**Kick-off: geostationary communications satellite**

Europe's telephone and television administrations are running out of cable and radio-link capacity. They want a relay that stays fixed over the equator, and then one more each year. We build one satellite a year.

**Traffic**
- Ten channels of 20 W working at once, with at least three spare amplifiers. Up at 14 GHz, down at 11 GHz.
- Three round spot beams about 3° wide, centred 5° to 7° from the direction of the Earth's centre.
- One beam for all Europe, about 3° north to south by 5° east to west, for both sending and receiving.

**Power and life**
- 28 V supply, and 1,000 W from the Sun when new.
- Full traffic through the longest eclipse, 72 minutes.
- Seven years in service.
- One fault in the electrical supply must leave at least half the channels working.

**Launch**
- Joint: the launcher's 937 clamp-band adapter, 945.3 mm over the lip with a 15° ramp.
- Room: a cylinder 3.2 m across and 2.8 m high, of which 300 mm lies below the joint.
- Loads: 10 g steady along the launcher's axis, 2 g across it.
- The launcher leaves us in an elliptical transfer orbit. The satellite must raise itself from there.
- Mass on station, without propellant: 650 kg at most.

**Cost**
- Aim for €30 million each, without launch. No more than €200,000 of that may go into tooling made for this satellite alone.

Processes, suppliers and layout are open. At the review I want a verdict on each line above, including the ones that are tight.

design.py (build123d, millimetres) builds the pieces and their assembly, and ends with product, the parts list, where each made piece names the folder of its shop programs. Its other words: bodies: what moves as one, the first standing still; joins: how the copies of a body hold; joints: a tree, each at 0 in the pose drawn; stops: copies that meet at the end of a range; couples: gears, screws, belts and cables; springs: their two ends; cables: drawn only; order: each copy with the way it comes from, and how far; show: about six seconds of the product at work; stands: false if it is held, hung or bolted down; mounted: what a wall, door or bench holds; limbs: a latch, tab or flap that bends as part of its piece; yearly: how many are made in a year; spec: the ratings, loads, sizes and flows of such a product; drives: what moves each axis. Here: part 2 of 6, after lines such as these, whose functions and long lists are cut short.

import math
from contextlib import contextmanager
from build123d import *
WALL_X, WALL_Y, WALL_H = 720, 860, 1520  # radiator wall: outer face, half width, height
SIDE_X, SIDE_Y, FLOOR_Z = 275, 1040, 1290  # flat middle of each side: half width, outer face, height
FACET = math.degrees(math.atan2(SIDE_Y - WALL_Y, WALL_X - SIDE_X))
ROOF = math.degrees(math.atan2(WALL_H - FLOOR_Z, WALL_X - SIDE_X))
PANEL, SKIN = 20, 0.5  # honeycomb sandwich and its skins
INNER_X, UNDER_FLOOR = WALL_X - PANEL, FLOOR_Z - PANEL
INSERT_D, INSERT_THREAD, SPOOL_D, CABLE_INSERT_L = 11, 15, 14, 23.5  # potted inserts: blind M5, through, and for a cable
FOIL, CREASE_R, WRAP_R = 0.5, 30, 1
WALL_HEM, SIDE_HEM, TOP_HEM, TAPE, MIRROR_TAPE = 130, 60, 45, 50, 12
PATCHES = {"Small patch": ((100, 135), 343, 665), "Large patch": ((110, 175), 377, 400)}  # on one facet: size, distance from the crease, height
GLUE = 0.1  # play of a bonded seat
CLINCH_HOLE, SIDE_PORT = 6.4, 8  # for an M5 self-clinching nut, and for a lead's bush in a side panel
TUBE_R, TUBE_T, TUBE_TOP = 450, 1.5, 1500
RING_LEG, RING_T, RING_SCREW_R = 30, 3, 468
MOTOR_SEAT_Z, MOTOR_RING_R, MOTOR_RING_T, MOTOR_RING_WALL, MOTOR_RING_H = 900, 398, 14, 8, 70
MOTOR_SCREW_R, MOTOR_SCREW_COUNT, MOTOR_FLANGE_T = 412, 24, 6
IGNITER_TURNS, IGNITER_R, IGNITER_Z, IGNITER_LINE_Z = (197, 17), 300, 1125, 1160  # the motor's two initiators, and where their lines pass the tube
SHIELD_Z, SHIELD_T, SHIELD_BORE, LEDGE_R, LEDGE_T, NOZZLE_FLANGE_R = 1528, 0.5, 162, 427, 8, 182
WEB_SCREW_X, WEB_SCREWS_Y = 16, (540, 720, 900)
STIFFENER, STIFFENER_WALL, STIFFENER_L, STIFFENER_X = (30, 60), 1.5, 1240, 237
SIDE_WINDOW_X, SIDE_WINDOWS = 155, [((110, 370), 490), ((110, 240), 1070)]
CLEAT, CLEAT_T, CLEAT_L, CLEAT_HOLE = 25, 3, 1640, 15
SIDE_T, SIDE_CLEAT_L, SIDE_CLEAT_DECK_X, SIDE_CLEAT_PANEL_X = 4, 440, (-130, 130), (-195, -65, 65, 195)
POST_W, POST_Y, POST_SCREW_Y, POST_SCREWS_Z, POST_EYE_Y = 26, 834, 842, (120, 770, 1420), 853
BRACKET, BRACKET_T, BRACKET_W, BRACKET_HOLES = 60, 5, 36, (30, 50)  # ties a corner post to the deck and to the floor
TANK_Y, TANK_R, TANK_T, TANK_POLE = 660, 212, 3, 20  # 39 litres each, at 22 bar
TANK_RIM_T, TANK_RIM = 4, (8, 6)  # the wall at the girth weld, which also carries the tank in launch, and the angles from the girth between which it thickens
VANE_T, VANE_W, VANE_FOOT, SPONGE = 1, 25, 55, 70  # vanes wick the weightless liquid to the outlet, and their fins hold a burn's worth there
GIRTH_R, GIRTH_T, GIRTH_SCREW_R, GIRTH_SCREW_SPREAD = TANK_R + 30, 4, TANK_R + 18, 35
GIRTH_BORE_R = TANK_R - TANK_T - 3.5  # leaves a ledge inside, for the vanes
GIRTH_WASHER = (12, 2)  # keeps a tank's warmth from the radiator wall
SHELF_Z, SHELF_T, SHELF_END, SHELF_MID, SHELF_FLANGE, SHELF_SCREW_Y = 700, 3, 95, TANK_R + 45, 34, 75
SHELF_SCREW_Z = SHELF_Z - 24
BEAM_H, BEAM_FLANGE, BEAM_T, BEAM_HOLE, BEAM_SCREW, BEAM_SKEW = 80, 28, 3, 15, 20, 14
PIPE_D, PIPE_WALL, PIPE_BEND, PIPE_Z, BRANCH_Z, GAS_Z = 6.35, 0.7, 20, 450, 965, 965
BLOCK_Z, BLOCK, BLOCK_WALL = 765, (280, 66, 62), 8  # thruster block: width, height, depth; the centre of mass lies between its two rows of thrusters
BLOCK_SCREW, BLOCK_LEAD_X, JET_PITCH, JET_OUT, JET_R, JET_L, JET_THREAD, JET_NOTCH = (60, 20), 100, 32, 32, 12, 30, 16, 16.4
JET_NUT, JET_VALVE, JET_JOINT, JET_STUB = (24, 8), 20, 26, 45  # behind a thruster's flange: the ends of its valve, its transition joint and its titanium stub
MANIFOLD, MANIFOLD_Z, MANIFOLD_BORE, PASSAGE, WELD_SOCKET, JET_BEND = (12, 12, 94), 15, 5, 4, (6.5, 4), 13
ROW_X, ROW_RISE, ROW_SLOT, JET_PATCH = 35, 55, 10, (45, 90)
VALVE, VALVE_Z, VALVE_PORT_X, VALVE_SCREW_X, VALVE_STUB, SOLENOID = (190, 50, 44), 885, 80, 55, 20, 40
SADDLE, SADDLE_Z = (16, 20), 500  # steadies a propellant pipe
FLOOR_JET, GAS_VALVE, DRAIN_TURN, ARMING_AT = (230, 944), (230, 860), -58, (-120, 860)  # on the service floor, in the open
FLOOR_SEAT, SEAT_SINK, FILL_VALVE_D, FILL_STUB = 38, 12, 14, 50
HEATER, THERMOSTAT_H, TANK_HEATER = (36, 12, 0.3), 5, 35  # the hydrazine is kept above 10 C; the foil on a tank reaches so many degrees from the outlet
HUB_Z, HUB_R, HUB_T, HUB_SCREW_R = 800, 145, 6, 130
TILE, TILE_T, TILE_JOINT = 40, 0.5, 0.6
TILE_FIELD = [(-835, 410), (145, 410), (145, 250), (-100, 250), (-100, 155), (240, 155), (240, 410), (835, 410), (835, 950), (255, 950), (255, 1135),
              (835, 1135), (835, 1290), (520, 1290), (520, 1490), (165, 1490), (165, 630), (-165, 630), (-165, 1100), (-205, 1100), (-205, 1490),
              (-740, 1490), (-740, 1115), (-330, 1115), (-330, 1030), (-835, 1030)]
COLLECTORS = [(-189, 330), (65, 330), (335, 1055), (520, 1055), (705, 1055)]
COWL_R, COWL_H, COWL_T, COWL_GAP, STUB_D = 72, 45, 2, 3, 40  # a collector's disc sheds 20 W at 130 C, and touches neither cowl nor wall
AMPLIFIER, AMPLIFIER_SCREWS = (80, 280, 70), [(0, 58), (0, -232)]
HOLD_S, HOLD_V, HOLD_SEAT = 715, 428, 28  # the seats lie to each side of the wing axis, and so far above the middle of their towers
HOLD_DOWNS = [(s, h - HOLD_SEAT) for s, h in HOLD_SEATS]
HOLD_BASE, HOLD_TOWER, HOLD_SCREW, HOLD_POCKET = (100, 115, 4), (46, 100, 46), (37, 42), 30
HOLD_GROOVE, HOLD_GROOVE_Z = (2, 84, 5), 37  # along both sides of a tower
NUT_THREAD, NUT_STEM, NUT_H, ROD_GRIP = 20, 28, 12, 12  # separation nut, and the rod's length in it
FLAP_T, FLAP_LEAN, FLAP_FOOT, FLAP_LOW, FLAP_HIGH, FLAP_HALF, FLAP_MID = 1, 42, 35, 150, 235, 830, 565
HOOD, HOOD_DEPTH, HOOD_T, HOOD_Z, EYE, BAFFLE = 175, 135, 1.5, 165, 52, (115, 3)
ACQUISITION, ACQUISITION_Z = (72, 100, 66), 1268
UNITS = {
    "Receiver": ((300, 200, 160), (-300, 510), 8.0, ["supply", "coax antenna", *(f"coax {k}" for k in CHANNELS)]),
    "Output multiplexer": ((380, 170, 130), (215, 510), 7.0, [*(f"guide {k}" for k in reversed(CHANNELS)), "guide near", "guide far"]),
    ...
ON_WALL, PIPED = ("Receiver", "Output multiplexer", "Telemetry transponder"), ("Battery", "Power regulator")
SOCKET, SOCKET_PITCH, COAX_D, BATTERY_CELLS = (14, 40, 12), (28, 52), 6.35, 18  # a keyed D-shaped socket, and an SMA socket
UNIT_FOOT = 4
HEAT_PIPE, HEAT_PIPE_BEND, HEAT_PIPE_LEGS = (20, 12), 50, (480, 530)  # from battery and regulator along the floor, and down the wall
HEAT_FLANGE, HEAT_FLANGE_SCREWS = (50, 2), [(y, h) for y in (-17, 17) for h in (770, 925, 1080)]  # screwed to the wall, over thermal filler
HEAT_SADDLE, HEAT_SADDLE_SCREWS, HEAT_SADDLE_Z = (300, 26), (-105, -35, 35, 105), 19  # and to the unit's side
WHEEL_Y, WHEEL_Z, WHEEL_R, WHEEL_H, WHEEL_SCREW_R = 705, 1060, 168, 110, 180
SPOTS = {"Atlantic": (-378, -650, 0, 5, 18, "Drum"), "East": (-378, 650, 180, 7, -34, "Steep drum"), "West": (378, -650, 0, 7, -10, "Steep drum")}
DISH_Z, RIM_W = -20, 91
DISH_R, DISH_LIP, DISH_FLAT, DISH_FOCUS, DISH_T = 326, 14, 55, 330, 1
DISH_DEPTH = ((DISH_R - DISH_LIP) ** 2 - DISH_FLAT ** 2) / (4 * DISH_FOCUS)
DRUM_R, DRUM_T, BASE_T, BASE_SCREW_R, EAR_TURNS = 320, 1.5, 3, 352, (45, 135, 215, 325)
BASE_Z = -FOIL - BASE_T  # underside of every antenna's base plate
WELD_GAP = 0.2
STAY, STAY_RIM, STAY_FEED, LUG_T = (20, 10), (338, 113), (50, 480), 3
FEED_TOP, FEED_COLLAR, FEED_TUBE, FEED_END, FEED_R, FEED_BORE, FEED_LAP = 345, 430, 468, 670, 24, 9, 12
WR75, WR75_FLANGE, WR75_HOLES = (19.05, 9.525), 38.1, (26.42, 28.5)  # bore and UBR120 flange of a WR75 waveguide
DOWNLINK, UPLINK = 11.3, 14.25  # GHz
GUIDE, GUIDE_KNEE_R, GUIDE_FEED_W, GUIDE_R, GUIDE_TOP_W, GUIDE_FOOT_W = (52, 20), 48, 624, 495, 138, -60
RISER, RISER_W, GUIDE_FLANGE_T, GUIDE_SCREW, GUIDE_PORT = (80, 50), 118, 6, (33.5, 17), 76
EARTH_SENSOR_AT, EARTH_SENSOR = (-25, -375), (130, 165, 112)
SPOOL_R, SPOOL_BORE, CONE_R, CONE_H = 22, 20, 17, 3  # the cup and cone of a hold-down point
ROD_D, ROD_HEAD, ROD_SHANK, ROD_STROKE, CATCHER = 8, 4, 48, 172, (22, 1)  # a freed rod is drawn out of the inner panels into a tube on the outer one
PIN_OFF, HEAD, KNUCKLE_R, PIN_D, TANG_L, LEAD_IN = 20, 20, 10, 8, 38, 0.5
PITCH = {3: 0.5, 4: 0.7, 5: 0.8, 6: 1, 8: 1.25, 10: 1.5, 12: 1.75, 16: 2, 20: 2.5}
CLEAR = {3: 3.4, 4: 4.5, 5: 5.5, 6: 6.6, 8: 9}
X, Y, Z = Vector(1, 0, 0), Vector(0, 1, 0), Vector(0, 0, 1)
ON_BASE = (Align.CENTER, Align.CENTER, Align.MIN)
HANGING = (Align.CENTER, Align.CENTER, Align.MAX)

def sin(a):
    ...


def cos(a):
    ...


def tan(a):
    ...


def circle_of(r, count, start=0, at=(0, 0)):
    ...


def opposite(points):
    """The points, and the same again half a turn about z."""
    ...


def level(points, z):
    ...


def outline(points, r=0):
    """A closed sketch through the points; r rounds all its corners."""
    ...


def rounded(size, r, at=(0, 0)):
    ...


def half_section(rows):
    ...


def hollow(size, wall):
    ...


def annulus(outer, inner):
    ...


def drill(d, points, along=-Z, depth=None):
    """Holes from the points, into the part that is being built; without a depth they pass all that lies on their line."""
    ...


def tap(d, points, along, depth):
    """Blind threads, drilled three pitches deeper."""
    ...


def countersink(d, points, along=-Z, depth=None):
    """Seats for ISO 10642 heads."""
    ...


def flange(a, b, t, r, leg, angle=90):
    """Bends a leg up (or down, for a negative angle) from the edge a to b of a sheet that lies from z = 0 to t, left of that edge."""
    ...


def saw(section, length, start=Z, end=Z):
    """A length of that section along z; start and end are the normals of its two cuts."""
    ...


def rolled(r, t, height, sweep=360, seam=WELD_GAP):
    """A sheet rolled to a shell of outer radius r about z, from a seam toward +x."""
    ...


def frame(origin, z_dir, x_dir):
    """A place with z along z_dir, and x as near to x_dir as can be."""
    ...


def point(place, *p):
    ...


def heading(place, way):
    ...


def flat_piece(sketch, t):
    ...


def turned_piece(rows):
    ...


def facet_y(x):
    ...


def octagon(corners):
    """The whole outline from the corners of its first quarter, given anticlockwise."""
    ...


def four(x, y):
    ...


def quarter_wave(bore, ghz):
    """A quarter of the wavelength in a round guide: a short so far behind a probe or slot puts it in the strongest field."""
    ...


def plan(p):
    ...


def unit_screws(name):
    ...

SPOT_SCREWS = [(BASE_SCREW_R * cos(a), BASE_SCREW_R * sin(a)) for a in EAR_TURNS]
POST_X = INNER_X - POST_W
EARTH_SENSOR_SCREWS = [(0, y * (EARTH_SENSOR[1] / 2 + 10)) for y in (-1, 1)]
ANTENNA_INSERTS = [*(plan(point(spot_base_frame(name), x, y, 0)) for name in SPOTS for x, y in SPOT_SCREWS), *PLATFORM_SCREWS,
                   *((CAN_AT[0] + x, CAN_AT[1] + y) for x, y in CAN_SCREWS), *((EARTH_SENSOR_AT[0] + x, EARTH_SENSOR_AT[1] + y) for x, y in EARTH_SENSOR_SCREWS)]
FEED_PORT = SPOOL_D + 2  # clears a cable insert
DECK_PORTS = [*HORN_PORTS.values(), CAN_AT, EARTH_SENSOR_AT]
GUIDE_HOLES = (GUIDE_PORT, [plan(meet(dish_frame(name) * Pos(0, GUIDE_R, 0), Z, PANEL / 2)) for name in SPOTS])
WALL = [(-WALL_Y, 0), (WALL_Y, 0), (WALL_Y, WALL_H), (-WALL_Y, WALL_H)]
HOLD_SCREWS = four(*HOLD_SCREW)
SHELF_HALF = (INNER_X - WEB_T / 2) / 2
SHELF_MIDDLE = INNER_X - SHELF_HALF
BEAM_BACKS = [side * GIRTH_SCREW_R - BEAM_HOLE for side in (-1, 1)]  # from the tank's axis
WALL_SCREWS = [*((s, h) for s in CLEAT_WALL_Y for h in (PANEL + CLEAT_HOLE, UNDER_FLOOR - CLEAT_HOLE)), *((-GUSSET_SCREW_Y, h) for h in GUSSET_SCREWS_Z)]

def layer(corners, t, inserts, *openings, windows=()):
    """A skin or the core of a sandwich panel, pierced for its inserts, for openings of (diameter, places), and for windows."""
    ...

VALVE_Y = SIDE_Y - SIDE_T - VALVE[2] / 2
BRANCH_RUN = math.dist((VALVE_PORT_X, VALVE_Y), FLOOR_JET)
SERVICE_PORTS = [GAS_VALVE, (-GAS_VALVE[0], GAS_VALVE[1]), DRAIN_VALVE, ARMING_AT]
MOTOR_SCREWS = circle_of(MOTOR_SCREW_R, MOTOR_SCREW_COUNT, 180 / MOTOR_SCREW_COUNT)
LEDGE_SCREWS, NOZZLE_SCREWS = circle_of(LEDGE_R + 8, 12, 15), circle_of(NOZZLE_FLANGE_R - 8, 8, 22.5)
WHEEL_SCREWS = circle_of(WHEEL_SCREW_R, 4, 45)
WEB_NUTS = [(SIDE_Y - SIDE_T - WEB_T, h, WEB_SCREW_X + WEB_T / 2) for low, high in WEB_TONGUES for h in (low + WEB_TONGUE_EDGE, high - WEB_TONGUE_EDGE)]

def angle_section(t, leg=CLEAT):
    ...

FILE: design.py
POST_SECTION = [(POST_X, POST_Y), (INNER_X, POST_Y), (INNER_X, facet_y(INNER_X)), (POST_X, facet_y(POST_X))]
POST_HALF = (WALL_H - PANEL) / 2
BRACKET_SCREWS = [(side * BRACKET_W / 4, BRACKET_HOLES[1] - 8) for side in (-1, 1)]  # into the post, clear of the thread for its eye


def make_corner_post():
    """Alike at both ends, so that it serves left and right."""
    with BuildPart() as post:
        extrude(outline(POST_SECTION), POST_HALF, both=True)
        drill(CLEAR[5], [(INNER_X, POST_SCREW_Y, z - PANEL - POST_HALF) for z in POST_SCREWS_Z], X)
        for way in (-1, 1):
            tap(12, [(INNER_X - POST_W / 2, POST_EYE_Y, way * POST_HALF)], Z * -way, 24)
            tap(5, [(POST_X, POST_EYE_Y + y, way * (z - PANEL - POST_HALF)) for y, up in BRACKET_SCREWS for z in (PANEL + up, UNDER_FLOOR - up)], X, 13)
    return post.part


def make_post_bracket():
    with BuildPart() as bracket:
        extrude(angle_section(BRACKET_T, BRACKET), BRACKET_W / 2, both=True)
        drill(CLEAR[5], [(x, 0, 0) for x in BRACKET_HOLES], Y)
        drill(CLEAR[5], [(0, up, z) for z, up in BRACKET_SCREWS], X)
    return bracket.part


SIDE_SCREWS = [*((x, h) for x in SIDE_CLEAT_PANEL_X for h in (PANEL + CLEAT_HOLE, UNDER_FLOOR - CLEAT_HOLE)), *((-WEB_SCREW_X, h) for _, h, _ in WEB_NUTS)]
BLOCK_SCREWS, VALVE_SCREWS = four(*BLOCK_SCREW), opposite([(VALVE_SCREW_X, 0)])
SENSOR_SCREW = 22  # to each side of a sensor's middle
ACQUISITION_SCREW_Z = ACQUISITION_Z - 38
JET_ROWS = (-JET_PITCH / 2, JET_PITCH / 2)
ROW_FEEDS = [(math.copysign(ROW_X, y), y) for y in JET_ROWS]  # where each row's pipe leaves the block
SIDE_PORTS = [(-BLOCK_LEAD_X, BLOCK_Z), (BLOCK_LEAD_X, BLOCK_Z), (0, HOOD_Z), (0, ACQUISITION_SCREW_Z)]


def make_side_panel():
    with BuildPart() as panel:
        extrude(rounded((2 * SIDE_X - 20, FLOOR_Z), 5, (0, FLOOR_Z / 2)), SIDE_T)
        for x in (-SIDE_WINDOW_X, SIDE_WINDOW_X):
            for size, h in SIDE_WINDOWS:
                extrude(rounded(size, 30, (x, h)), SIDE_T, mode=Mode.SUBTRACT)
        for x, y in ROW_FEEDS:
            extrude(rounded((ROW_SLOT, ROW_RISE + ROW_SLOT), 4, (x, BLOCK_Z + y + ROW_RISE / 2)), SIDE_T, mode=Mode.SUBTRACT)
        countersink(5, level([*SIDE_SCREWS, *((x, VALVE_Z) for x, _ in VALVE_SCREWS)], SIDE_T))
        drill(CLEAR[4], [(side * SENSOR_SCREW, h, 0) for side in (-1, 1) for h in (HOOD_Z, ACQUISITION_SCREW_Z)])
        drill(CLEAR[5], [(x, BLOCK_Z + y, 0) for x, y in BLOCK_SCREWS])
        drill(SIDE_PORT, level(SIDE_PORTS, 0))
    return panel.part


def make_side_stiffener():
    with BuildPart() as stiffener:
        extrude(hollow(STIFFENER, STIFFENER_WALL), STIFFENER_L / 2, both=True)
    return stiffener.part


# ---------------------------------------------------------------- propulsion
BEAM_BOLTS, SHELF_BOLTS = four(GIRTH_SCREW_SPREAD, GIRTH_SCREW_R), opposite([(GIRTH_SCREW_R, 0)])  # x along the beams
GIRTH_SCREWS = BEAM_BOLTS + SHELF_BOLTS
SHELF_SCREWS = [(y, SHELF_SCREW_Z - SHELF_Z + SHELF_T) for y in (-SHELF_SCREW_Y, SHELF_SCREW_Y)]


def make_tank_shelf():
    """Takes the tank's side loads. It has the girth's holes for both hands of skew"""
    end = SHELF_HALF - 2 * SHELF_T
    with BuildPart() as shelf:
        extrude(outline(octagon([(end, SHELF_END), (end - 15, SHELF_END), (100, SHELF_MID)])), SHELF_T)
        for side in (-1, 1):
            flange((side * end, -side * SHELF_END), (side * end, side * SHELF_END), SHELF_T, SHELF_T, SHELF_FLANGE - 2 * SHELF_T, -90)
            drill(CLEAR[5], [(side * SHELF_HALF, y, z) for y, z in SHELF_SCREWS], X)
            for d, bolts in ((CLEAR[5], BEAM_BOLTS), (CLINCH_HOLE, SHELF_BOLTS)):
                drill(d, [point(Rot(0, 0, side * BEAM_SKEW), x, y, 0) for x, y in bolts])
        drill(2 * TANK_R + 8, [(0, 0, 0)])
    return shelf.part


BEAM_HALF = SHELF_HALF / cos(BEAM_SKEW)


def beam_nuts(back):
    """Along a beam from its middle."""
    return [side * GIRTH_SCREW_SPREAD + back * tan(BEAM_SKEW) for side in (-1, 1)]


def make_tank_beam():
    """A channel on its back, with a tab for the web at -x and one for the wall at +x. Its holes serve all four places"""
    t, angle = BEAM_T, 90 - BEAM_SKEW
    half, tab, run = BEAM_H / 2 - 2 * t, BEAM_SCREW + 11, BEAM_HALF - 16
    web_end, wall_end = 2 * t * tan(angle / 2) - BEAM_HALF, BEAM_HALF - t / sin(angle) - t * tan(angle / 2)
    edge = [(web_end, -tab), (-run, -tab), (-run, -half), (run, -half), (run, -tab), (wall_end, -tab)]
    with BuildPart() as beam:
        extrude(outline(edge + [(x, -y) for x, y in edge[::-1]]), t)
        for side, end in ((-1, web_end), (1, wall_end)):
            flange((side * run, side * half), (-side * run, side * half), t, t, BEAM_FLANGE - 2 * t)
            flange((end, -side * tab), (end, side * tab), t, t, BEAM_HOLE + 8, -side * angle)
            seat = Vector(BEAM_HALF + BEAM_HOLE * cos(angle), 0, -BEAM_HOLE * sin(angle)) * side
            drill(CLEAR[5], [seat + Y * y for y in (-BEAM_SCREW, BEAM_SCREW)], Vector(sin(angle), 0, cos(angle)) * -side, t)
        drill(CLINCH_HOLE, [(x, 0, BEAM_HOLE) for back in BEAM_BACKS for x in beam_nuts(back)], Y)
    return beam.part


TANK_INSIDE = TANK_R - TANK_T
TANK_DEPTH = math.sqrt(TANK_INSIDE ** 2 - TANK_POLE ** 2)  # from the girth to the flat at the pole


def tank_wall(steps):
    """Points of the inside, from the flat at the pole to the girth."""
    pole = math.degrees(math.asin(TANK_POLE / TANK_INSIDE))
    return [(TANK_INSIDE * sin(a), TANK_DEPTH - TANK_INSIDE * cos(a)) for a in (pole + (90 - pole) * k / steps for k in range(steps + 1))]


def make_tank_half():
    """Thicker on the outside along the girth weld"""
    pole, rim = math.sqrt(TANK_R ** 2 - (TANK_DEPTH + TANK_T) ** 2), TANK_INSIDE + TANK_RIM_T
    thin, thick = [(r * cos(a), TANK_DEPTH - r * sin(a)) for r, a in zip((TANK_R, rim), TANK_RIM)]
    with BuildPart() as half:
        with BuildSketch(Plane.XZ):
            with BuildLine():
                Polyline((TANK_POLE, 0), (5, 0), (5, -TANK_T), (pole, -TANK_T))
                RadiusArc((pole, -TANK_T), thin, -TANK_R)
                Line(thin, thick)
                RadiusArc(thick, (rim, TANK_DEPTH), -rim)
                Line((rim, TANK_DEPTH), (TANK_INSIDE, TANK_DEPTH))
                RadiusArc((TANK_INSIDE, TANK_DEPTH), (TANK_POLE, 0), TANK_INSIDE)
            make_face()
        revolve(axis=Axis.Z)
    return half.part


def make_girth_ring():
    with BuildPart() as ring:
        extrude(annulus(GIRTH_R, GIRTH_BORE_R), GIRTH_T)
        drill(CLEAR[5], level(GIRTH_SCREWS, 0))
    return ring.part


def make_girth_washer():
    return flat_piece(annulus(GIRTH_WASHER[0] / 2, CLEAR[5] / 2), GIRTH_WASHER[1])


BOSS_H, PIPE_SOCKET = 12, 8
TANK_BOSS = [(2.5, -2), (4.9, -2, 0.3), (4.9, 0), (18, 0), (18, 2), (6, 2), (6, BOSS_H, 0.5), (PIPE_D / 2 + 0.05, BOSS_H),
             (PIPE_D / 2 + 0.05, BOSS_H - PIPE_SOCKET), (2.5, BOSS_H - PIPE_SOCKET)]


def make_tank_boss():
    return turned_piece(TANK_BOSS)


GIRTH_Z = SHELF_Z + GIRTH_WASHER[1] + GIRTH_T / 2
POLE_OUT = GIRTH_T / 2 + TANK_DEPTH + TANK_T


def make_tank_vane():
    """Follows the wall from near the gas pole to a fin that is welded to the wall beside the outlet, and reaches over it"""
    r, foot = GIRTH_BORE_R - WELD_GAP / 4, TANK_T - POLE_OUT
    with BuildSketch() as heel:
        with Locations((0, -GIRTH_T / 2)):
            Circle(TANK_INSIDE - WELD_GAP / 2)
        add(outline([(TANK_POLE, foot), (VANE_FOOT, foot), (VANE_FOOT, 10 - r), (TANK_POLE, 10 - r)]), mode=Mode.INTERSECT)
    with BuildPart() as vane:
        with BuildSketch():
            add(annulus(r, r - VANE_W))
            with Locations((0, -r)):
                Circle(SPONGE)
            Circle(r, mode=Mode.INTERSECT)
            add(outline([(1.5, -r), (r, -r), (r, r), (SPONGE, r), (1.5, 0)]), mode=Mode.INTERSECT)
            add(outline([(1.5, foot + 1), (5.5, foot + 1), (5.5, foot), (TANK_POLE, foot), (TANK_POLE, 10 - r), (1.5, 10 - r)]))
            add(heel.sketch)
            with Locations((r, GIRTH_T / 2)):
                Rectangle(6, 4, align=(Align.CENTER, Align.MIN))  # a lug that lies on the girth ring
        extrude(amount=VANE_T)
    return vane.part


def make_tank_heater():
    """A foil round the outlet, with its thermostats under a ridge"""
    def arc(r, *angles):
        return [(r * sin(a), r * cos(a)) for a in angles]

    near, far = TANK_R + GLUE / 2, TANK_R + 1
    with BuildPart() as heater:
        with BuildSketch(Plane.XZ):
            with BuildLine():
                ThreePointArc(*arc(near, 10, 20, TANK_HEATER))
                Line(*arc(near, TANK_HEATER), *arc(far, TANK_HEATER))
                ThreePointArc(*arc(far, TANK_HEATER, 20, 13))
                Polyline(*arc(far, 13), *arc(far + 4, 13, 10), *arc(near, 10))
            make_face()
        revolve(axis=Axis.Z)
    return heater.part


def make_patch_heater():
    with BuildPart() as heater:
        extrude(rounded(HEATER, 2), HEATER[2])
        Cylinder(5, THERMOSTAT_H, align=ON_BASE)
    return heater.part


def make_fill_valve():
    with BuildPart() as valve:
        Cylinder(PIPE_D / 2, FILL_STUB, align=HANGING)
        Cylinder(FILL_VALVE_D / 2, PANEL, align=HANGING)
        with BuildSketch():
            RegularPolygon(11, 6)
        extrude(amount=8)
        Cylinder(6, 22, align=ON_BASE)
        drill(PASSAGE, [(0, 0, -FILL_STUB)], Z, FILL_STUB)
    return valve.part


def upright_run(start, middle, end, run):
    """Corners of a pipe that leaves upright, runs level and arrives upright, from its three heights and its run."""
    return [(0, 0, start), (0, 0, middle), (run, 0, middle), (run, 0, end)]


BOSS_FLOOR, VALVE_TIP = POLE_OUT + BOSS_H - PIPE_SOCKET, VALVE[1] / 2 + VALVE_STUB  # where pipes are welded on
JET_FROM, JET_TO, JET_STEP = MANIFOLD[2] / 2 - WELD_SOCKET[1], BLOCK[0] / 2 - JET_STUB, JET_OUT - MANIFOLD_Z
PIPES = {"Propellant pipe": upright_run(GIRTH_Z - BOSS_FLOOR, PIPE_Z, VALVE_Z - VALVE_TIP, math.dist((SHELF_MIDDLE, TANK_Y), (VALVE_PORT_X, VALVE_Y))),
         "Gas pipe": upright_run(GIRTH_Z + BOSS_FLOOR, GAS_Z, FLOOR_Z - FILL_STUB, math.dist((SHELF_MIDDLE, TANK_Y), GAS_VALVE)),
         "Drain pipe": upright_run(VALVE_Z + VALVE_TIP, BRANCH_Z, FLOOR_Z - FILL_STUB, BRANCH_RUN),
         "Branch pipe": upright_run(VALVE_Z + VALVE_TIP, BRANCH_Z, FLOOR_Z - SEAT_SINK - JET_STUB, BRANCH_RUN),
         "Row pipe": [(0, 0, MANIFOLD_Z - MANIFOLD[0] / 2 + WELD_SOCKET[1]), (0, 0, VALVE_Y - SIDE_Y), (ROW_RISE, 0, VALVE_Y - SIDE_Y)],
         "Jet pipe": [(JET_FROM, 0, MANIFOLD_Z), ((JET_FROM + JET_TO - JET_STEP) / 2, 0, MANIFOLD_Z), ((JET_FROM + JET_TO + JET_STEP) / 2, 0, JET_OUT), (JET_TO, 0, JET_OUT)]}


def make_pipe(name, radius=PIPE_BEND):
    corners = [Vector(*corner) for corner in PIPES[name]]
    with BuildPart() as pipe:
        with BuildLine() as path:
            FilletPolyline(*corners, radius=radius)
        sweep(Plane(corners[0], z_dir=corners[1] - corners[0]) * annulus(PIPE_D / 2, PIPE_D / 2 - PIPE_WALL), path.wire())
    return pipe.part


def make_pipe_saddle():
    """The pipe is laced into its groove through the cross hole"""
    with BuildPart() as saddle:
        Box(*SADDLE, VALVE[2] / 2, align=ON_BASE)
        drill(PIPE_D + GLUE, [(0, 0, VALVE[2] / 2)], Y)
        drill(4, [(0, 0, VALVE[2] / 4)], X)
    return saddle.part


def make_latch_valve():
    """Both tanks and the drain open into a gallery at the back. Each solenoid lets it through to one row of thrusters and one jet of the floor"""
    front, back, seat = -VALVE[2] / 2, 8 - VALVE[2], VALVE[1] / 4
    # Each stub: its x, the y of its tip, and the y at which its drilling ends
    supplies = [(-VALVE_PORT_X, -VALVE_TIP, -seat), (VALVE_PORT_X, -VALVE_TIP, -seat), (0, VALVE_TIP, -seat)]
    outlets = [stub for x, y in ROW_FEEDS for stub in ((x, BLOCK_Z + y + ROW_RISE - VALVE_Z, seat), (math.copysign(VALVE_PORT_X, x), VALVE_TIP, seat))]
    with BuildPart() as valve:
        Box(*VALVE, align=HANGING)
        with Locations(*[Plane((x, VALVE[1] / 2, front), z_dir=Y) for x, _ in ROW_FEEDS]):
            Cylinder(16, SOLENOID, align=ON_BASE)
        for x, tip, end in supplies + outlets:
            with Locations(Plane((x, 0, front), z_dir=Y * tip)):
                Cylinder(PIPE_D / 2, abs(tip), align=ON_BASE)
        for x, tip, end in supplies + outlets:
            drill(PASSAGE, [(x, tip, front)], Y * -tip, abs(tip - end) + 2)
        drill(PASSAGE + 1, [(-VALVE_PORT_X - 3, -seat, back)], X, 2 * VALVE_PORT_X + 6)
        for x, _ in ROW_FEEDS:
            drill(PASSAGE, [(x, -seat, back)], Y, 2 * seat + 3)
            drill(PASSAGE + 2, [(x - math.copysign(3, x), seat, front)], X * x, VALVE_PORT_X - ROW_X + 6)
        drill(PASSAGE - 1, [*((x, -seat, back) for x, _, _ in supplies), *((x, seat, back) for x, _ in ROW_FEEDS)], Z, front - back)
        drill(5, level(VALVE_SCREWS, 0), depth=10)
    return valve.part


JETS = [*(((side * BLOCK[0] / 2, y, JET_OUT), X * side) for side in (-1, 1) for y in JET_ROWS), *(((0, y, BLOCK[2]), Z) for y in JET_ROWS)]
MANIFOLD_PORTS = [*((Vector(0, 0, side * MANIFOLD[2] / 2), Z * -side) for side in (-1, 1)), (Vector(MANIFOLD[0] / 2, 0, 0), -X), (Vector(-MANIFOLD[0] / 2, 0, ROW_X), X)]
NOTCH_FLOOR = (JET_PITCH - JET_NOTCH) / 2
NOTCHES = [*((Vector(*at) - way * BLOCK_WALL / 2, JET_NOTCH) for at, way in JETS), *((Vector(x, y, BLOCK_WALL / 2), ROW_SLOT) for x, y in ROW_FEEDS)]


def make_thruster_block():
    """A dry frame. Each row of thrusters is laid into its notches from the open top or bottom, ready welded."""
    middle = Plane.XZ * Pos(0, BLOCK[2] / 2)
    with BuildPart() as block:
        extrude(middle * rounded((BLOCK[0], BLOCK[2]), 2), BLOCK[1] / 2, both=True)
        extrude(middle * rounded((BLOCK[0] - 2 * BLOCK_WALL, BLOCK[2] - 2 * BLOCK_WALL), 6.5), BLOCK[1] / 2, both=True, mode=Mode.SUBTRACT)
        for at, width in NOTCHES:
            with Locations(frame((at.X, math.copysign(NOTCH_FLOOR, at.Y), at.Z), Y * at.Y, X)):
                Box(width, width, BLOCK[1], align=ON_BASE, mode=Mode.SUBTRACT)
        drill(SIDE_PORT + 2, level(opposite([(BLOCK_LEAD_X, 0)]), 0), Z, BLOCK_WALL)
        drill(5, level(BLOCK_SCREWS, 0), Z, BLOCK_WALL)
    return block.part


def make_manifold():
    """Feeds one row: a thruster in front, and a pipe to another at each end"""
    with BuildPart() as manifold:
        Box(*MANIFOLD)
        for at, way in MANIFOLD_PORTS:
            drill(WELD_SOCKET[0], [at], way, WELD_SOCKET[1])
            with Locations(Plane(at + way * WELD_SOCKET[1], z_dir=way)):
                Cone(WELD_SOCKET[0] / 2, 0, 0.3 * WELD_SOCKET[0], align=ON_BASE, mode=Mode.SUBTRACT)
        drill(MANIFOLD_BORE, [(0, 0, 0)])
    return manifold.part


JET_SHANK = BLOCK_WALL + JET_NUT[1]


def make_thruster():
    """Transition joint, valve, thread and flange; the hot chamber stands off on a thin tube, inside a heat shield."""
    r, joint = JET_THREAD / 2, PIPE_D / 2 + 1.5
    with BuildPart() as thruster:
        revolve(half_section([(PASSAGE / 2, -JET_JOINT), (joint, -JET_JOINT), (joint, -JET_VALVE), (r - 1.5, -JET_VALVE), (r - 1.5, -JET_SHANK), (r, -JET_SHANK), (r, 0), (JET_R, 0), (JET_R, 26),
                              (JET_R - 0.6, 26), (JET_R - 0.6, 5), (1.5, 5), (1.5, 13), (6, 13), (6, 21), (2.5, 23), (5, JET_L), (4.4, JET_L), (0.6, 23), (0.6, -4), (PASSAGE / 2, -6)]), Axis.Z)
        with PolarLocations(JET_R, 2):
            Box(2, JET_R, 4, align=ON_BASE, mode=Mode.SUBTRACT)
    return thruster.part


def make_thruster_inlet():
    """The titanium side of the thruster's friction-welded transition joint, so that every fusion weld of the feed joins like to like"""
    return flat_piece(Pos(0, 0, -JET_STUB) * annulus(PIPE_D / 2, PIPE_D / 2 - PIPE_WALL), JET_STUB - JET_JOINT)


def make_jet_nut():
    with BuildPart() as nut:
        extrude(annulus(JET_NUT[0] / 2, JET_THREAD / 2), JET_NUT[1])
        with PolarLocations(JET_NUT[0] / 2, 6):
            Box(3, 3, 2 * JET_NUT[1], mode=Mode.SUBTRACT)
    return nut.part


THRUSTER_SEAT = [(JET_THREAD / 2 - 3, -PANEL), (FLOOR_SEAT / 2, -PANEL, 0.5), (FLOOR_SEAT / 2, 0), (FLOOR_SEAT / 2 + 3, 0), (FLOOR_SEAT / 2 + 3, 2, 0.5), (JET_R + 4, 2, 0.5),
                 (JET_R + 4, -SEAT_SINK), (JET_THREAD / 2 - 3, -SEAT_SINK)]


def make_thruster_seat():
    """Sinks a roll and pitch thruster into the service floor"""
    with BuildPart() as seat:
        revolve(half_section(THRUSTER_SEAT), Axis.Z)
        drill(JET_THREAD, [(0, 0, 0)])
    return seat.part


NOZZLE_FLANGE_Z = SHIELD_Z - MOTOR_SEAT_Z


def make_apogee_motor():  # the spent case; its nozzle stands out through the launch ring
    r, wall, dome = 383, 4, 260
    with BuildPart() as motor:
        with BuildSketch(Plane.XZ):
            with Locations((0, -380), (0, 40)):
                Ellipse(r, dome)
            with Locations((0, -170)):
                Rectangle(2 * r, 420)
            Polygon((0, 270), (90, 270), (60, 360), (235, 850), (0, 850), align=None)
            with Locations((0, 0)):
                Rectangle(2 * (MOTOR_SCREW_R + 12), MOTOR_FLANGE_T, align=(Align.CENTER, Align.MIN))
            with Locations((0, NOZZLE_FLANGE_Z)):
                Rectangle(2 * NOZZLE_FLANGE_R, LEDGE_T, align=(Align.CENTER, Align.MAX))
            with Locations((0, -380), (0, 40)):
                Ellipse(r - wall, dome - wall, mode=Mode.SUBTRACT)
            with Locations((0, -170)):
                Rectangle(2 * (r - wall), 420, mode=Mode.SUBTRACT)
            Polygon((0, 270), (70, 270), (38, 360), (229, 850), (0, 850), align=None, mode=Mode.SUBTRACT)
            split(bisect_by=Plane.YZ)
        revolve(axis=Axis.Z)
        with Locations(*level(circle_of(IGNITER_R, 2, IGNITER_TURNS[0]), IGNITER_Z - MOTOR_SEAT_Z)):
            Cylinder(12, 36, align=HANGING)
        drill(CLEAR[8], level(MOTOR_SCREWS, MOTOR_FLANGE_T), depth=MOTOR_FLANGE_T)
        drill(4, level(NOZZLE_SCREWS, NOZZLE_FLANGE_Z), depth=LEDGE_T)
    return motor.part


# ---------------------------------------------------------------- bought equipment
def unit_sockets(name):
    """The mouth of each socket, in rows on the unit's top."""
    (length, _, height), _, _, names = UNITS[name]
    pitch = WR75_FLANGE + 6 if names[0].startswith("guide") else SOCKET_PITCH[0]
    columns = int((length - 44) // pitch)
    rows = math.ceil(len(names) / columns)
    return {plug: (pitch * (k % columns - (columns - 1) / 2), SOCKET_PITCH[1] * (k // columns - (rows - 1) / 2), height + SOCKET[2]) for k, plug in enumerate(names)}


def add_sockets(sockets, way=Z):
    """Waveguide flanges, SMA sockets and keyed D shells, by their names."""
    for name, at in sockets.items():
        with BuildSketch(Plane.XY.offset(at[2])) as shell:
            with Locations(at[:2]):
                if name.startswith("guide"):
                    RectangleRounded(WR75_FLANGE, WR75_FLANGE, 3)
                elif name.startswith("coax"):
                    Circle(COAX_D / 2)
                else:
                    Trapezoid(SOCKET[1], SOCKET[0], 80, rotation=90)
        extrude(shell.sketch, SOCKET[2] + 8, dir=-way)


def saddle_threads(name):
    """In the side that lies against a heat pipe: their mouths, and their way in."""
    inward = Y * math.copysign(1, UNITS[name][1][1])
    return [(x, -inward.Y * UNITS[name][0][1] / 2, HEAT_SADDLE_Z) for x in HEAT_SADDLE_SCREWS], inward


def make_unit(name):
    length, width, height = UNITS[name][0]
    with BuildPart() as unit:
        extrude(rounded((length, width), 6), UNIT_FOOT)
        extrude(rounded((length - 40, width), 6), height)
        bays = BATTERY_CELLS // 2 if name == "Battery" else 5
        with Locations((0, 0, height)):
            with GridLocations((length - 40) / bays, 1, bays - 1, 1):
                Box(2, width, 6, mode=Mode.SUBTRACT)
        add_sockets(unit_sockets(name))
        drill(CLEAR[5], level(unit_screws(name), 0))
        if name in PIPED:
            drill(5, *saddle_threads(name), INSERT_THREAD)
    return unit.part


def make_arming_socket():
    """With its flight plug in; on the ground a shorting plug takes its place."""
    return turned_piece([(0, -PANEL - 5), (FILL_VALVE_D / 2, -PANEL - 5, 0.5), (FILL_VALVE_D / 2, 0), (11, 0), (11, 3), (9, 3), (9, 20, 1.5), (0, 20)])


HEAT_SADDLE_X = INNER_X + UNITS["Battery"][1][0]


def make_heat_pipe():
    """From the corner of floor and wall: along x under the floor with a saddle, and down the wall with a flange."""
    off, foot = HEAT_PIPE[1] / 2, -HEAT_PIPE_LEGS[1]
    with BuildPart() as pipe:
        with BuildLine() as path:
            FilletPolyline((off, 0, foot), (off, 0, -off), (HEAT_PIPE_LEGS[0], 0, -off), radius=HEAT_PIPE_BEND)
        sweep(Pos(off, 0, foot) * outline(four(off, HEAT_PIPE[0] / 2)), path.wire())
        with Locations((HEAT_FLANGE[1] / 2, 0, foot)):
            Box(*HEAT_FLANGE[::-1], -foot - HEAT_PIPE_BEND - 2 * off, align=ON_BASE)
        with Locations((HEAT_SADDLE_X, 0, 0)):
            Box(HEAT_SADDLE[0], HEAT_PIPE[0], HEAT_SADDLE[1], align=HANGING)
        drill(CLEAR[5], [(0, y, h - UNDER_FLOOR) for y, h in HEAT_FLANGE_SCREWS], X)
        drill(CLEAR[5], [(HEAT_SADDLE_X + x, 0, -HEAT_SADDLE_Z) for x in HEAT_SADDLE_SCREWS], Y)
    return pipe.part


AMPLIFIER_SOCKETS = {name: (0, y, -AMPLIFIER[2] - SOCKET[2]) for name, y in (("guide", -40), ("coax", -110), ("supply", -170))}

def make_tube_amplifier(collector):
    width, length, height = AMPLIFIER
    middle = (AMPLIFIER_SCREWS[0][1] + AMPLIFIER_SCREWS[1][1]) / 2
    with BuildPart() as amplifier:
        extrude(rounded((width, length + 30), 6, (0, middle)), -UNIT_FOOT)
        extrude(rounded((width, length - 10), 6, (0, middle)), -height / 2)
        with Locations(Location((0, middle, -height / 2), (90, 0, 0))):
            Cylinder(height / 2 - 1, length - 20)
        add_sockets(AMPLIFIER_SOCKETS, -Z)
        if collector:
            Cylinder(STUB_D / 2, PANEL, align=ON_BASE)
            drill(6, [(0, 0, PANEL)], depth=16)
        drill(CLEAR[5], level(AMPLIFIER_SCREWS, 0))
    return amplifier.part


def make_wheel_case():
    with BuildPart() as case:
        revolve(half_section([(0, 0), (WHEEL_SCREW_R + 10, 0), (WHEEL_SCREW_R + 10, UNIT_FOOT), (WHEEL_R, UNIT_FOOT), (WHEEL_R, 80), (40, WHEEL_H), (0, WHEEL_H)]), Axis.Z)
        revolve(half_section([(45, 4), (WHEEL_R - 2, 4), (WHEEL_R - 2, 78), (40, WHEEL_H - 3), (16, WHEEL_H - 3), (16, 72), (10, 72), (10, 24), (45, 24)]), Axis.Z, mode=Mode.SUBTRACT)
        drill(CLEAR[5], level(WHEEL_SCREWS, 0))
        drill(4, [(0, 100, WHEEL_H)], depth=30)  # vent
    return case.part


def make_wheel_rotor():
    return turned_piece([(10.03, 24.1), (30, 24.1), (30, 44), (140, 44), (140, 26), (158, 26), (158, 68), (140, 68), (140, 48), (30, 48), (30, 71.9), (10.03, 71.9)])


# ---------------------------------------------------------------- blankets, mirrors and wall fittings
def make_deck_blanket():
    return layer(octagon([(WALL_X, WALL_Y), (SIDE_X, SIDE_Y)]), FOIL, ANTENNA_INSERTS, (FEED_PORT, DECK_PORTS), GUIDE_HOLES)


def make_blanket_stud():
    return turned_piece(BLANKET_STUD)


BLANKET_STUD = [(0, 0), (11, 0), (11, 5, 1.5), (0, 5)]
HOLD_PADS = [rounded((HOLD_BASE[0] + 2, HOLD_BASE[1] + 2), 7, at) for at in HOLD_DOWNS]


def make_wall_blanket():
    with BuildPart() as blanket:
        extrude(outline(WALL), FOIL)
        for cut in (outline(TILE_FIELD), *HOLD_PADS):
            extrude(cut, FOIL, mode=Mode.SUBTRACT)
        drill(2 * HUB_R + 2, [(0, HUB_Z, 0)])
        drill(2 * COWL_R + 2, level(COLLECTORS, 0))
    return blanket.part


TILE_COLUMNS = [TILE * k for k in range(-20, 21)]
TILE_ROWS = [TILE * (k + 0.5) for k in range(4, 37)]


def mirror_outline():
    with BuildSketch() as sketch:
        add(outline(TILE_FIELD))
        offset(amount=-0.5, kind=Kind.INTERSECTION)
        add(HOLD_PADS, mode=Mode.SUBTRACT)
        with Locations(*COLLECTORS):
            Circle(COWL_R + 1, mode=Mode.SUBTRACT)
        with Locations(*WALL_SCREWS):  # so that the wall comes off with its mirrors on
            Circle(SPOOL_D / 2 - 0.5, mode=Mode.SUBTRACT)
    return sketch.sketch


def make_mirror_field():
    with BuildPart() as field:
        extrude(mirror_outline(), TILE_T)
        with Locations(*[(s, WALL_H / 2, TILE_T) for s in TILE_COLUMNS]):
            Box(TILE_JOINT, WALL_H, 0.3, mode=Mode.SUBTRACT)
        with Locations(*[(0, h, TILE_T) for h in TILE_ROWS]):
            Box(2 * WALL_Y, TILE_JOINT, 0.4, mode=Mode.SUBTRACT)
    return field.part


def make_mirror_tape():
    """Tapes the blanket down round the mirrors, and hems it along the top of the wall."""
    top = max(h for _, h in TILE_FIELD)
    with BuildPart() as tape:
        with BuildSketch():
            add(outline(TILE_FIELD))
            offset(amount=MIRROR_TAPE, kind=Kind.INTERSECTION)
            add(outline([(-WALL_Y, top), (WALL_Y, top), (WALL_Y, WALL_H), (-WALL_Y, WALL_H)]))
            add([outline(TILE_FIELD), *HOLD_PADS], mode=Mode.SUBTRACT)
            with Locations(*COLLECTORS):
                Circle(COWL_R + 1, mode=Mode.SUBTRACT)
        extrude(amount=FOIL)
    return tape.part


def make_patch(name):
    return flat_piece(rounded(PATCHES[name][0], 2), FOIL)


def make_jet_patch():
    """Shuts the side blanket where it passed over the thrusters at one end of the block."""
    return flat_piece(rounded(JET_PATCH, 2), FOIL)


# Blankets folded round three faces: length, width between the folds, and leg
WRAPS = {"Block wrap": (BLOCK[0] - 4, BLOCK[1], BLOCK[2] - 2), "Hood wrap": (HOOD_DEPTH - 5, HOOD - 1.8, HOOD / 2 - 1.2)}


def make_wrap(name):
    length, width, leg = WRAPS[name]
    with BuildPart() as wrap:
        Box(length, width, FOIL, align=ON_BASE)
        for side in (-1, 1):
            flange((side * length / 2, side * width / 2), (-side * length / 2, side * width / 2), FOIL, WRAP_R, leg, -90)
        if name == "Block wrap":
            drill(2 * JET_R + 4, [(0, y, 0) for y in JET_ROWS])
    return wrap.part


def make_wall_hem():
    return flat_piece(outline([(-WALL_Y, 0), (WALL_Y, 0), (WALL_Y, WALL_HEM), (-WALL_Y, WALL_HEM)]), FOIL)


CREASE = CREASE_R * tan(FACET / 2)  # how much of a face the rounded crease takes
FACET_L = (WALL_X - SIDE_X) / cos(FACET)


def wrap_side(height, over):
    """A band across one side and both its facets, lying over so many other films."""
    half = SIDE_X - CREASE
    extrude(outline([(-half, 0), (half, 0), (half, height), (-half, height)]), FOIL)
    flange((half, 0), (half, height), FOIL, CREASE_R + over * FOIL, FACET_L - CREASE, -FACET)
    flange((-half, height), (-half, 0), FOIL, CREASE_R + over * FOIL, FACET_L - CREASE, -FACET)


def make_side_blanket():
    with BuildPart() as blanket:
        wrap_side(WALL_H, 0)
        valley = [(SIDE_X, FLOOR_Z), (WALL_X + 10, FLOOR_Z + (WALL_X + 10 - SIDE_X) * tan(ROOF))]
        extrude(outline(valley + [(-x, h) for x, h in valley[::-1]]), 300, both=True, mode=Mode.SUBTRACT)
        for size, h in (((HOOD, HOOD), HOOD_Z), ((BLOCK[0] + 2 * JET_L, BLOCK[1]), BLOCK_Z), (ACQUISITION, ACQUISITION_Z)):
            extrude(rounded((size[0] + 3, size[1] + 3), 2, (0, h)), FOIL, mode=Mode.SUBTRACT)
    return blanket.part


def make_side_hem():
    with BuildPart() as hem:
        wrap_side(SIDE_HEM, 1)
    return hem.part


def make_seam_tape():
    half = (FLOOR_Z - SIDE_HEM - 2) / 2
    with BuildPart() as tape:
        extrude(outline([(-TAPE / 2, -half), (0, -half), (0, half), (-TAPE / 2, half)]), FOIL)
        flange((0, -half), (0, half), FOIL, CREASE_R + FOIL, TAPE / 2, -FACET)
    return tape.part


def make_facet_hem():
    rise = (WALL_H - FLOOR_Z) / FACET_L
    near = CREASE + TAPE / 2 + 1
    return flat_piece(outline([(near, near * rise - TOP_HEM), (FACET_L, FACET_L * rise - TOP_HEM), (FACET_L, FACET_L * rise), (near, near * rise)]), FOIL)


def make_top_blanket():
    """Lies on the service floor round the launch ring, and rises to both walls."""
    crease, r, edge = (CREASE_R + FOIL) * tan(ROOF / 2), TUBE_R + RING_LEG + 4, SIDE_Y - 6
    half = SIDE_X - crease
    corners = [(INNER_X - 3, 1), (INNER_X - 3, POST_Y - 2), (POST_X - 2, POST_Y - 2), (POST_X - 2, facet_y(POST_X - 2) - 3)]
    with BuildSketch() as leaf:
        add(outline([(crease + 1, edge), (crease + 1, 1), *(((x - SIDE_X) / cos(ROOF), y) for x, y in corners)]))
        with Locations((-SIDE_X / cos(ROOF), 0)):
            Ellipse(r / cos(ROOF), r, mode=Mode.SUBTRACT)
    with BuildPart() as blanket:
        extrude(outline([(0, 0), (half, 0), (half, edge), (0, edge)]), FOIL)
        drill(2 * r, [(0, 0, 0)])
        flange((half, math.sqrt(r * r - half * half)), (half, edge), FOIL, CREASE_R, 1, ROOF)
        extrude(Pos(SIDE_X, 0, 0) * Rot(0, -ROOF, 0) * leaf.sketch, FOIL)
        mirror(about=Plane.YZ)
        drill(FLOOR_SEAT + 8, [(side * FLOOR_JET[0], FLOOR_JET[1], 0) for side in (-1, 1)])
        drill(FILL_VALVE_D + 12, level(SERVICE_PORTS, 0))
    return blanket.part


def make_flap():
    """Its leaf lies flat; the foot is bent from its lower edge."""
    leaf = [(FLAP_HALF, 0), (FLAP_HALF, FLAP_LOW), (FLAP_MID, FLAP_LOW), (FLAP_MID, FLAP_HIGH)]
    with BuildPart() as flap:
        extrude(outline(leaf + [(-x, y) for x, y in leaf[::-1]]), FLAP_T)
        flange((-FLAP_HALF, 0), (FLAP_HALF, 0), FLAP_T, 2 * FLAP_T, FLAP_FOOT, FLAP_LEAN)
    return flap.part


COWL = [(STUB_D / 2 + COWL_GAP, 0), (COWL_R, 0), (COWL_R, COWL_H, 0.4), (COWL_R - COWL_T, COWL_H, 0.4), (COWL_R - COWL_T, COWL_T), (STUB_D / 2 + COWL_GAP, COWL_T)]
COLLECTOR = [(CLEAR[6] / 2, 0), (15, 0, 0.5), (15, COWL_H - 10), (COWL_R - COWL_T - 1, COWL_H - 4), (COWL_R - COWL_T - 1, COWL_H, 0.5),
             (5.5, COWL_H), (5.5, COWL_H - 7), (CLEAR[6] / 2, COWL_H - 7)]


def make_collector_cowl():
    return turned_piece(COWL)


def make_collector_radiator():
    return turned_piece(COLLECTOR)


NUT_PORT = ((0, HOLD_SEAT, HOLD_TOWER[2]), -Z, NUT_THREAD, NUT_STEM + 4, HOLD_TOWER[2] + 6)  # drilled through for the nut's lead


def make_hold_down():
    with BuildPart() as bracket:
        extrude(rounded(HOLD_BASE, 6), HOLD_BASE[2])
        extrude(rounded(HOLD_TOWER, 4), HOLD_TOWER[2])
        for y in (-34, -7):
            extrude(Pos(0, 0, HOLD_TOWER[2]) * rounded((HOLD_TOWER[0] - 10, 23), 7, (0, y)), -HOLD_POCKET, mode=Mode.SUBTRACT)
        with BuildSketch(*[Plane((side * HOLD_TOWER[0] / 2, 0, HOLD_GROOVE_Z), x_dir=Y, z_dir=X * -side) for side in (-1, 1)]):
            SlotOverall(*HOLD_GROOVE[1:])
        extrude(amount=HOLD_GROOVE[0], mode=Mode.SUBTRACT)
        at, way, d, length, depth = NUT_PORT
        drill(d, [at], way, length)
        drill(d - PITCH[d], [at], way, depth)
        drill(CLEAR[5], level(HOLD_SCREWS, 0))
    return bracket.part


def make_separation_nut():
    """Its top is the cup for the inner panel's spool."""
    r, floor = ROD_D / 2 + 0.5, NUT_H - CONE_H - 0.5
    with BuildPart() as nut:
        revolve(half_section([(0, -NUT_STEM), (NUT_THREAD / 2, -NUT_STEM, 1), (NUT_THREAD / 2, 0), (SPOOL_R, 0), (SPOOL_R, NUT_H, 0.5), *cup(NUT_H), (r, floor, 2),
                              (r, floor - ROD_GRIP - 2), (0, floor - ROD_GRIP - 2)]), Axis.Z)
        for side in (-1, 1):
            drill(4, [(side * SPOOL_R, 0, NUT_H / 3)], X * -side, 4)  # for a hook spanner
    return nut.part


def cup(z):
    """From the face at z down to the floor of the seat for a cone."""
    return [(CONE_R + 0.05, z), (CONE_R - CONE_H - 0.45, z - CONE_H - 0.5)]


def make_eye_bolt():
    with BuildPart() as bolt:
        Cylinder(6, 20.5, align=HANGING)
        Cylinder(15, 4.5, align=ON_BASE)
        with Locations((0, 0, 4.5)):
            Cone(14.7, 3.4, 5.5, align=ON_BASE)
        with Locations(Location((0, 0, 26), (90, 0, 0))):
            Torus(21, 6)
    return bolt.part


# ---------------------------------------------------------------- sensors
def make_sensor_hood():
    half, leg = HOOD / 2 - 2 * HOOD_T, HOOD_DEPTH - 2 * HOOD_T
    edge = half - 0.5
    with BuildPart() as hood:
        extrude(outline(octagon([(half, edge - 2), (edge - 2, edge - 2), (edge - 2, half)])), HOOD_T)
        for a in range(0, 360, 90):
            out, across = Vector(cos(a), sin(a)), Vector(-sin(a), cos(a))
            flange(out * half - across * (edge - 2), out * half + across * (edge - 2), HOOD_T, HOOD_T, leg)
        drill(CLEAR[4], [(x, 0, 0) for x in (-SENSOR_SCREW, SENSOR_SCREW)])
        drill(SIDE_PORT, [(0, 0, 0)])
    return hood.part


MASK_Z, MASK_T = HOOD_DEPTH - 10, 1.5


def make_sensor_mask():
    with BuildPart() as mask:
        extrude(rounded((HOOD - 2 * HOOD_T - 1,) * 2, 1), MASK_T)
        extrude(rounded((EYE + 1, EYE + 1), 1), MASK_T, mode=Mode.SUBTRACT)
    return mask.part


def make_sensor_baffle():
    with BuildPart() as baffle:
        extrude(rounded((BAFFLE[0], BAFFLE[0]), 1), BAFFLE[1])
        extrude(rounded((EYE + 1, EYE + 1), 1), BAFFLE[1], mode=Mode.SUBTRACT)
    return baffle.part


def make_sun_sensor():
    with BuildPart() as sensor:
        Box(EYE + 20, EYE + 20, MASK_Z - HOOD_T, align=ON_BASE)
        Box(EYE, EYE, MASK_Z + 2, align=ON_BASE)
        drill(4, [(x, 0, 0) for x in (-SENSOR_SCREW, SENSOR_SCREW)], Z, 10)
    return sensor.part


def make_acquisition_sensor():
    with BuildPart() as sensor:
        Box(*ACQUISITION, align=ON_BASE)
        fillet(sensor.edges().filter_by(Axis.Z), 3)
        drill(4, [(x, ACQUISITION_SCREW_Z - ACQUISITION_Z, 0) for x in (-SENSOR_SCREW, SENSOR_SCREW)], Z, 10)
    return sensor.part


def make_earth_sensor():
    with BuildPart() as sensor:
        extrude(rounded((40, EARTH_SENSOR[1] + 40), 6), UNIT_FOOT)
        extrude(rounded(EARTH_SENSOR, 4), EARTH_SENSOR[2])
        drill(CLEAR[5], level(EARTH_SENSOR_SCREWS, 0))
    return sensor.part


def make_sensor_window():
    return flat_piece(rounded((EARTH_SENSOR[0] - 2, EARTH_SENSOR[1] - 2), 3), 2)


# ---------------------------------------------------------------- spot antennas
LIP_W = RIM_W - DISH_T


def dish_front(steps):
    """Points of the paraboloid from the flat in the middle to the lip."""
    radii = [DISH_FLAT + (DISH_R - DISH_LIP - DISH_FLAT) * k / steps for k in range(steps + 1)]
    return [(r, (r * r - DISH_FLAT ** 2) / (4 * DISH_FOCUS)) for r in radii]


def make_dish():
    front = dish_front(8)
    back = [(r, w - DISH_T * math.hypot(1, r / (2 * DISH_FOCUS))) for r, w in front]
    back = [(DISH_FLAT, -DISH_T), *back[1:-1], (DISH_R - DISH_LIP + DISH_T / 4, DISH_DEPTH - DISH_T)]
    with BuildPart() as dish:
        with BuildSketch(Plane.XZ):
            with BuildLine():
                Spline(*front)
                Polyline(front[-1], (DISH_R, DISH_DEPTH), (DISH_R, DISH_DEPTH - DISH_T), back[-1])
                Spline(*back)
                Polyline(back[0], (5, -DISH_T), (5, 0), front[0])
            make_face()
        revolve(axis=Axis.Z)
    return dish.part


def make_dish_ring():
    return flat_piece(annulus(DISH_FLAT - 1, DISH_FLAT - 10), 2)


def make_dish_cap():
    with BuildPart() as cap:
        Cylinder(DISH_FLAT - 10.5, 1, align=ON_BASE)
    return cap.part


def make_drum(name):
    lean = next(row[3] for row in SPOTS.values() if row[-1] == name)
    with BuildPart() as drum:
        rolled(DRUM_R, DRUM_T, LIP_W + 60)
        split(bisect_by=Plane((0, 0, LIP_W + (BASE_Z - WELD_GAP / 2 - DISH_Z) / cos(lean) - DRUM_T / 2 * tan(lean)), z_dir=(-sin(lean), 0, cos(lean))), keep=Keep.BOTTOM)
    return drum.part


def make_spot_base():
    """Its four ears stand outside the drum, where a driver reaches them with the dish on."""
    near, far = DRUM_R - 10, GUIDE_R + RISER[0] / 2 + 8
    with BuildPart() as base:
        with BuildSketch():
            Circle(DRUM_R + 6)
            for x, y in SPOT_SCREWS:
                SlotCenterPoint((0.9 * x, 0.9 * y), (x, y), 30)
            Circle(DRUM_R - 20, mode=Mode.SUBTRACT)
            add(rounded((RISER[1] + 16, far - near), 6, (0, (far + near) / 2)))
        extrude(amount=BASE_T)
        drill(CLEAR[5], level(SPOT_SCREWS, 0))
        extrude(rounded((FOOT_WINDOW[1], FOOT_WINDOW[0] + 4), 3, (0, GUIDE_R)), BASE_T, mode=Mode.SUBTRACT)
    return base.part


LUG_OFF = STAY[1] / 2  # lugs and fins lie beside the stay's plane


def make_rim_lug():
    r = math.sqrt(DRUM_R ** 2 - LUG_OFF ** 2) + WELD_GAP / 2
    with BuildPart() as lug:
        extrude(outline([(r, 30), (348, 30), (348, 124), (DISH_R + 2, 124), (DISH_R + 2, LIP_W - 4), (r, LIP_W - 4)], 1), LUG_T)
        drill(CLEAR[4], [(*STAY_RIM, 0)])
    return lug.part


def make_feed_fin():
    r = math.sqrt(FEED_R ** 2 - LUG_OFF ** 2) + WELD_GAP / 2
    with BuildPart() as fin:
        extrude(outline([(r, FEED_TUBE + 2), (60, FEED_TUBE + 2), (60, 492), (34, 535), (30, 572), (r, 572)], 1), LUG_T)
        drill(CLEAR[4], [(*STAY_FEED, 0)])
    return fin.part


STAY_L = math.dist(STAY_RIM, STAY_FEED)


def make_stay():
    with BuildPart() as stay:
        extrude(Pos(0, 0, -8) * rounded(STAY, 2), STAY_L + 16)
        drill(4, [(0, 0, 0), (0, 0, STAY_L)], Y)
    return stay.part


FEED_HORN = [(23, FEED_TOP), (25, FEED_TOP), (31, FEED_COLLAR), (FEED_R - GLUE, FEED_COLLAR), (FEED_R - GLUE, FEED_COLLAR + FEED_LAP, LEAD_IN), (FEED_BORE, FEED_COLLAR + FEED_LAP),
             (FEED_BORE, FEED_COLLAR - 20)]
FEED_RING = [(FEED_R, FEED_COLLAR, LEAD_IN), (36, FEED_COLLAR, 2), (36, FEED_TUBE, 4), (FEED_R + GLUE, FEED_TUBE, LEAD_IN), (FEED_R + GLUE, FEED_TUBE - FEED_LAP),
             (FEED_BORE, FEED_TUBE - FEED_LAP), (FEED_BORE, FEED_COLLAR + FEED_LAP), (FEED_R, FEED_COLLAR + FEED_LAP)]
FEED_SHORT = GUIDE_FEED_W + quarter_wave(2 * FEED_BORE, DOWNLINK)
FEED_PLUG = [(0, FEED_SHORT), (FEED_BORE - GLUE / 2, FEED_SHORT, LEAD_IN), (FEED_BORE - GLUE / 2, FEED_END), (FEED_R, FEED_END), (FEED_R, FEED_END + 4, 1), (0, FEED_END + 4)]
# One WR75 bore runs from a flat on the feed tube, round two mitres, to a flange inside the body; its welds are dressed flush
FEED_FLAT, SLOT_FLOOR = FEED_R - 2.5, FEED_BORE - 2
GUIDE_CORNERS = [Vector(0, r, w) for r, w in ((FEED_FLAT, GUIDE_FEED_W), (GUIDE_KNEE_R, GUIDE_FEED_W), (GUIDE_R, GUIDE_TOP_W), (GUIDE_R, GUIDE_FOOT_W))]
GUIDE_RUNS = [b - a for a, b in zip(GUIDE_CORNERS, GUIDE_CORNERS[1:])]
GUIDE_PLACES = [frame(at, run, X.cross(run)) for at, run in zip(GUIDE_CORNERS, GUIDE_RUNS)]
GUIDE_SLOPE = GUIDE_RUNS[1].get_angle(Y)
GUIDE_BORES = [(WR75, 0), *(((11, WR75[1]), side * 17.5) for side in (-1, 1))]  # the outer two only lighten it
FOOT_WINDOW = (GUIDE[0] + 4, WR75_FLANGE + 4)  # lets that flange pass
TIE_SCREW = (GUIDE_BORES[1][1], -GUIDE[1] / 2, round(GUIDE_RUNS[1].length) - 72)  # on the long length
TIE_HOLE = tuple(point(GUIDE_PLACES[1], *TIE_SCREW))[1:]


def make_feed_horn():
    return turned_piece(FEED_HORN)


def make_feed_collar():
    return turned_piece(FEED_RING)


def make_feed_plug():
    return turned_piece(FEED_PLUG)


def make_feed_tube():
    with BuildPart() as tube:
        extrude(Pos(0, 0, FEED_TUBE - FEED_LAP) * annulus(FEED_R, FEED_BORE), FEED_END - FEED_TUBE + FEED_LAP)
        for size, floor in (((GUIDE[0] + 1, 2 * FEED_R), FEED_FLAT), (WR75, SLOT_FLOOR)):
            extrude(Plane((0, floor, GUIDE_FEED_W), x_dir=Z, z_dir=Y) * rounded(size, 3.2), FEED_R, mode=Mode.SUBTRACT)
    return tube.part


def make_waveguide(k):
    """The k-th length from the feed, mitred to its neighbours."""
    ways = [run.normalized() for run in (GUIDE_RUNS[0], *GUIDE_RUNS, GUIDE_RUNS[-1])]
    with BuildSketch() as section:
        Rectangle(*GUIDE)
        for size, x in GUIDE_BORES:
            with Locations((x, 0)):
                Rectangle(*size, mode=Mode.SUBTRACT)
    with BuildPart() as guide:
        saw(section.sketch, GUIDE_RUNS[k].length, *(heading(GUIDE_PLACES[k].inverse(), ways[end] + ways[end + 1]) for end in (k, k + 1)))
        if k == 1:
            drill(4, [TIE_SCREW], Y, GUIDE[1] / 2)
    return guide.part


def make_guide_cheek():
    low, high = GUIDE_FEED_W + 52, GUIDE_FEED_W - 46
    run = Vector(cos(GUIDE_SLOPE), -sin(GUIDE_SLOPE)) * 105
    heel, toe = Vector(FEED_R + 1, low), Vector(FEED_R + 1, high)
    across = Vector(-sin(GUIDE_SLOPE), -cos(GUIDE_SLOPE)) * (low - high) * cos(GUIDE_SLOPE)
    return flat_piece(outline([plan(p) for p in (heel, heel + run, heel + run + across, toe)], 2), 2)


def make_guide_tie():
    r = math.sqrt(DRUM_R ** 2 - (GUIDE[1] / 2) ** 2) + WELD_GAP / 2
    with BuildPart() as tie:
        extrude(outline([(r, 45), (348, 45), (448, 176), (428, 196), (DISH_R + 4, LIP_W - 6), (r, LIP_W - 6)], 1), LUG_T)
        drill(CLEAR[4], [(*TIE_HOLE, 0)])
    return tie.part


def guide_flange(size, window, r, hole, screws):
    with BuildPart() as piece:
        extrude(rounded(size, 4), GUIDE_FLANGE_T)
        extrude(outline(four(window[0] / 2, window[1] / 2), r), GUIDE_FLANGE_T, mode=Mode.SUBTRACT)
        drill(hole, level(four(*screws), 0))
    return piece.part


RISER_FLANGE = (RISER[0] + 8, RISER[1] + 6)
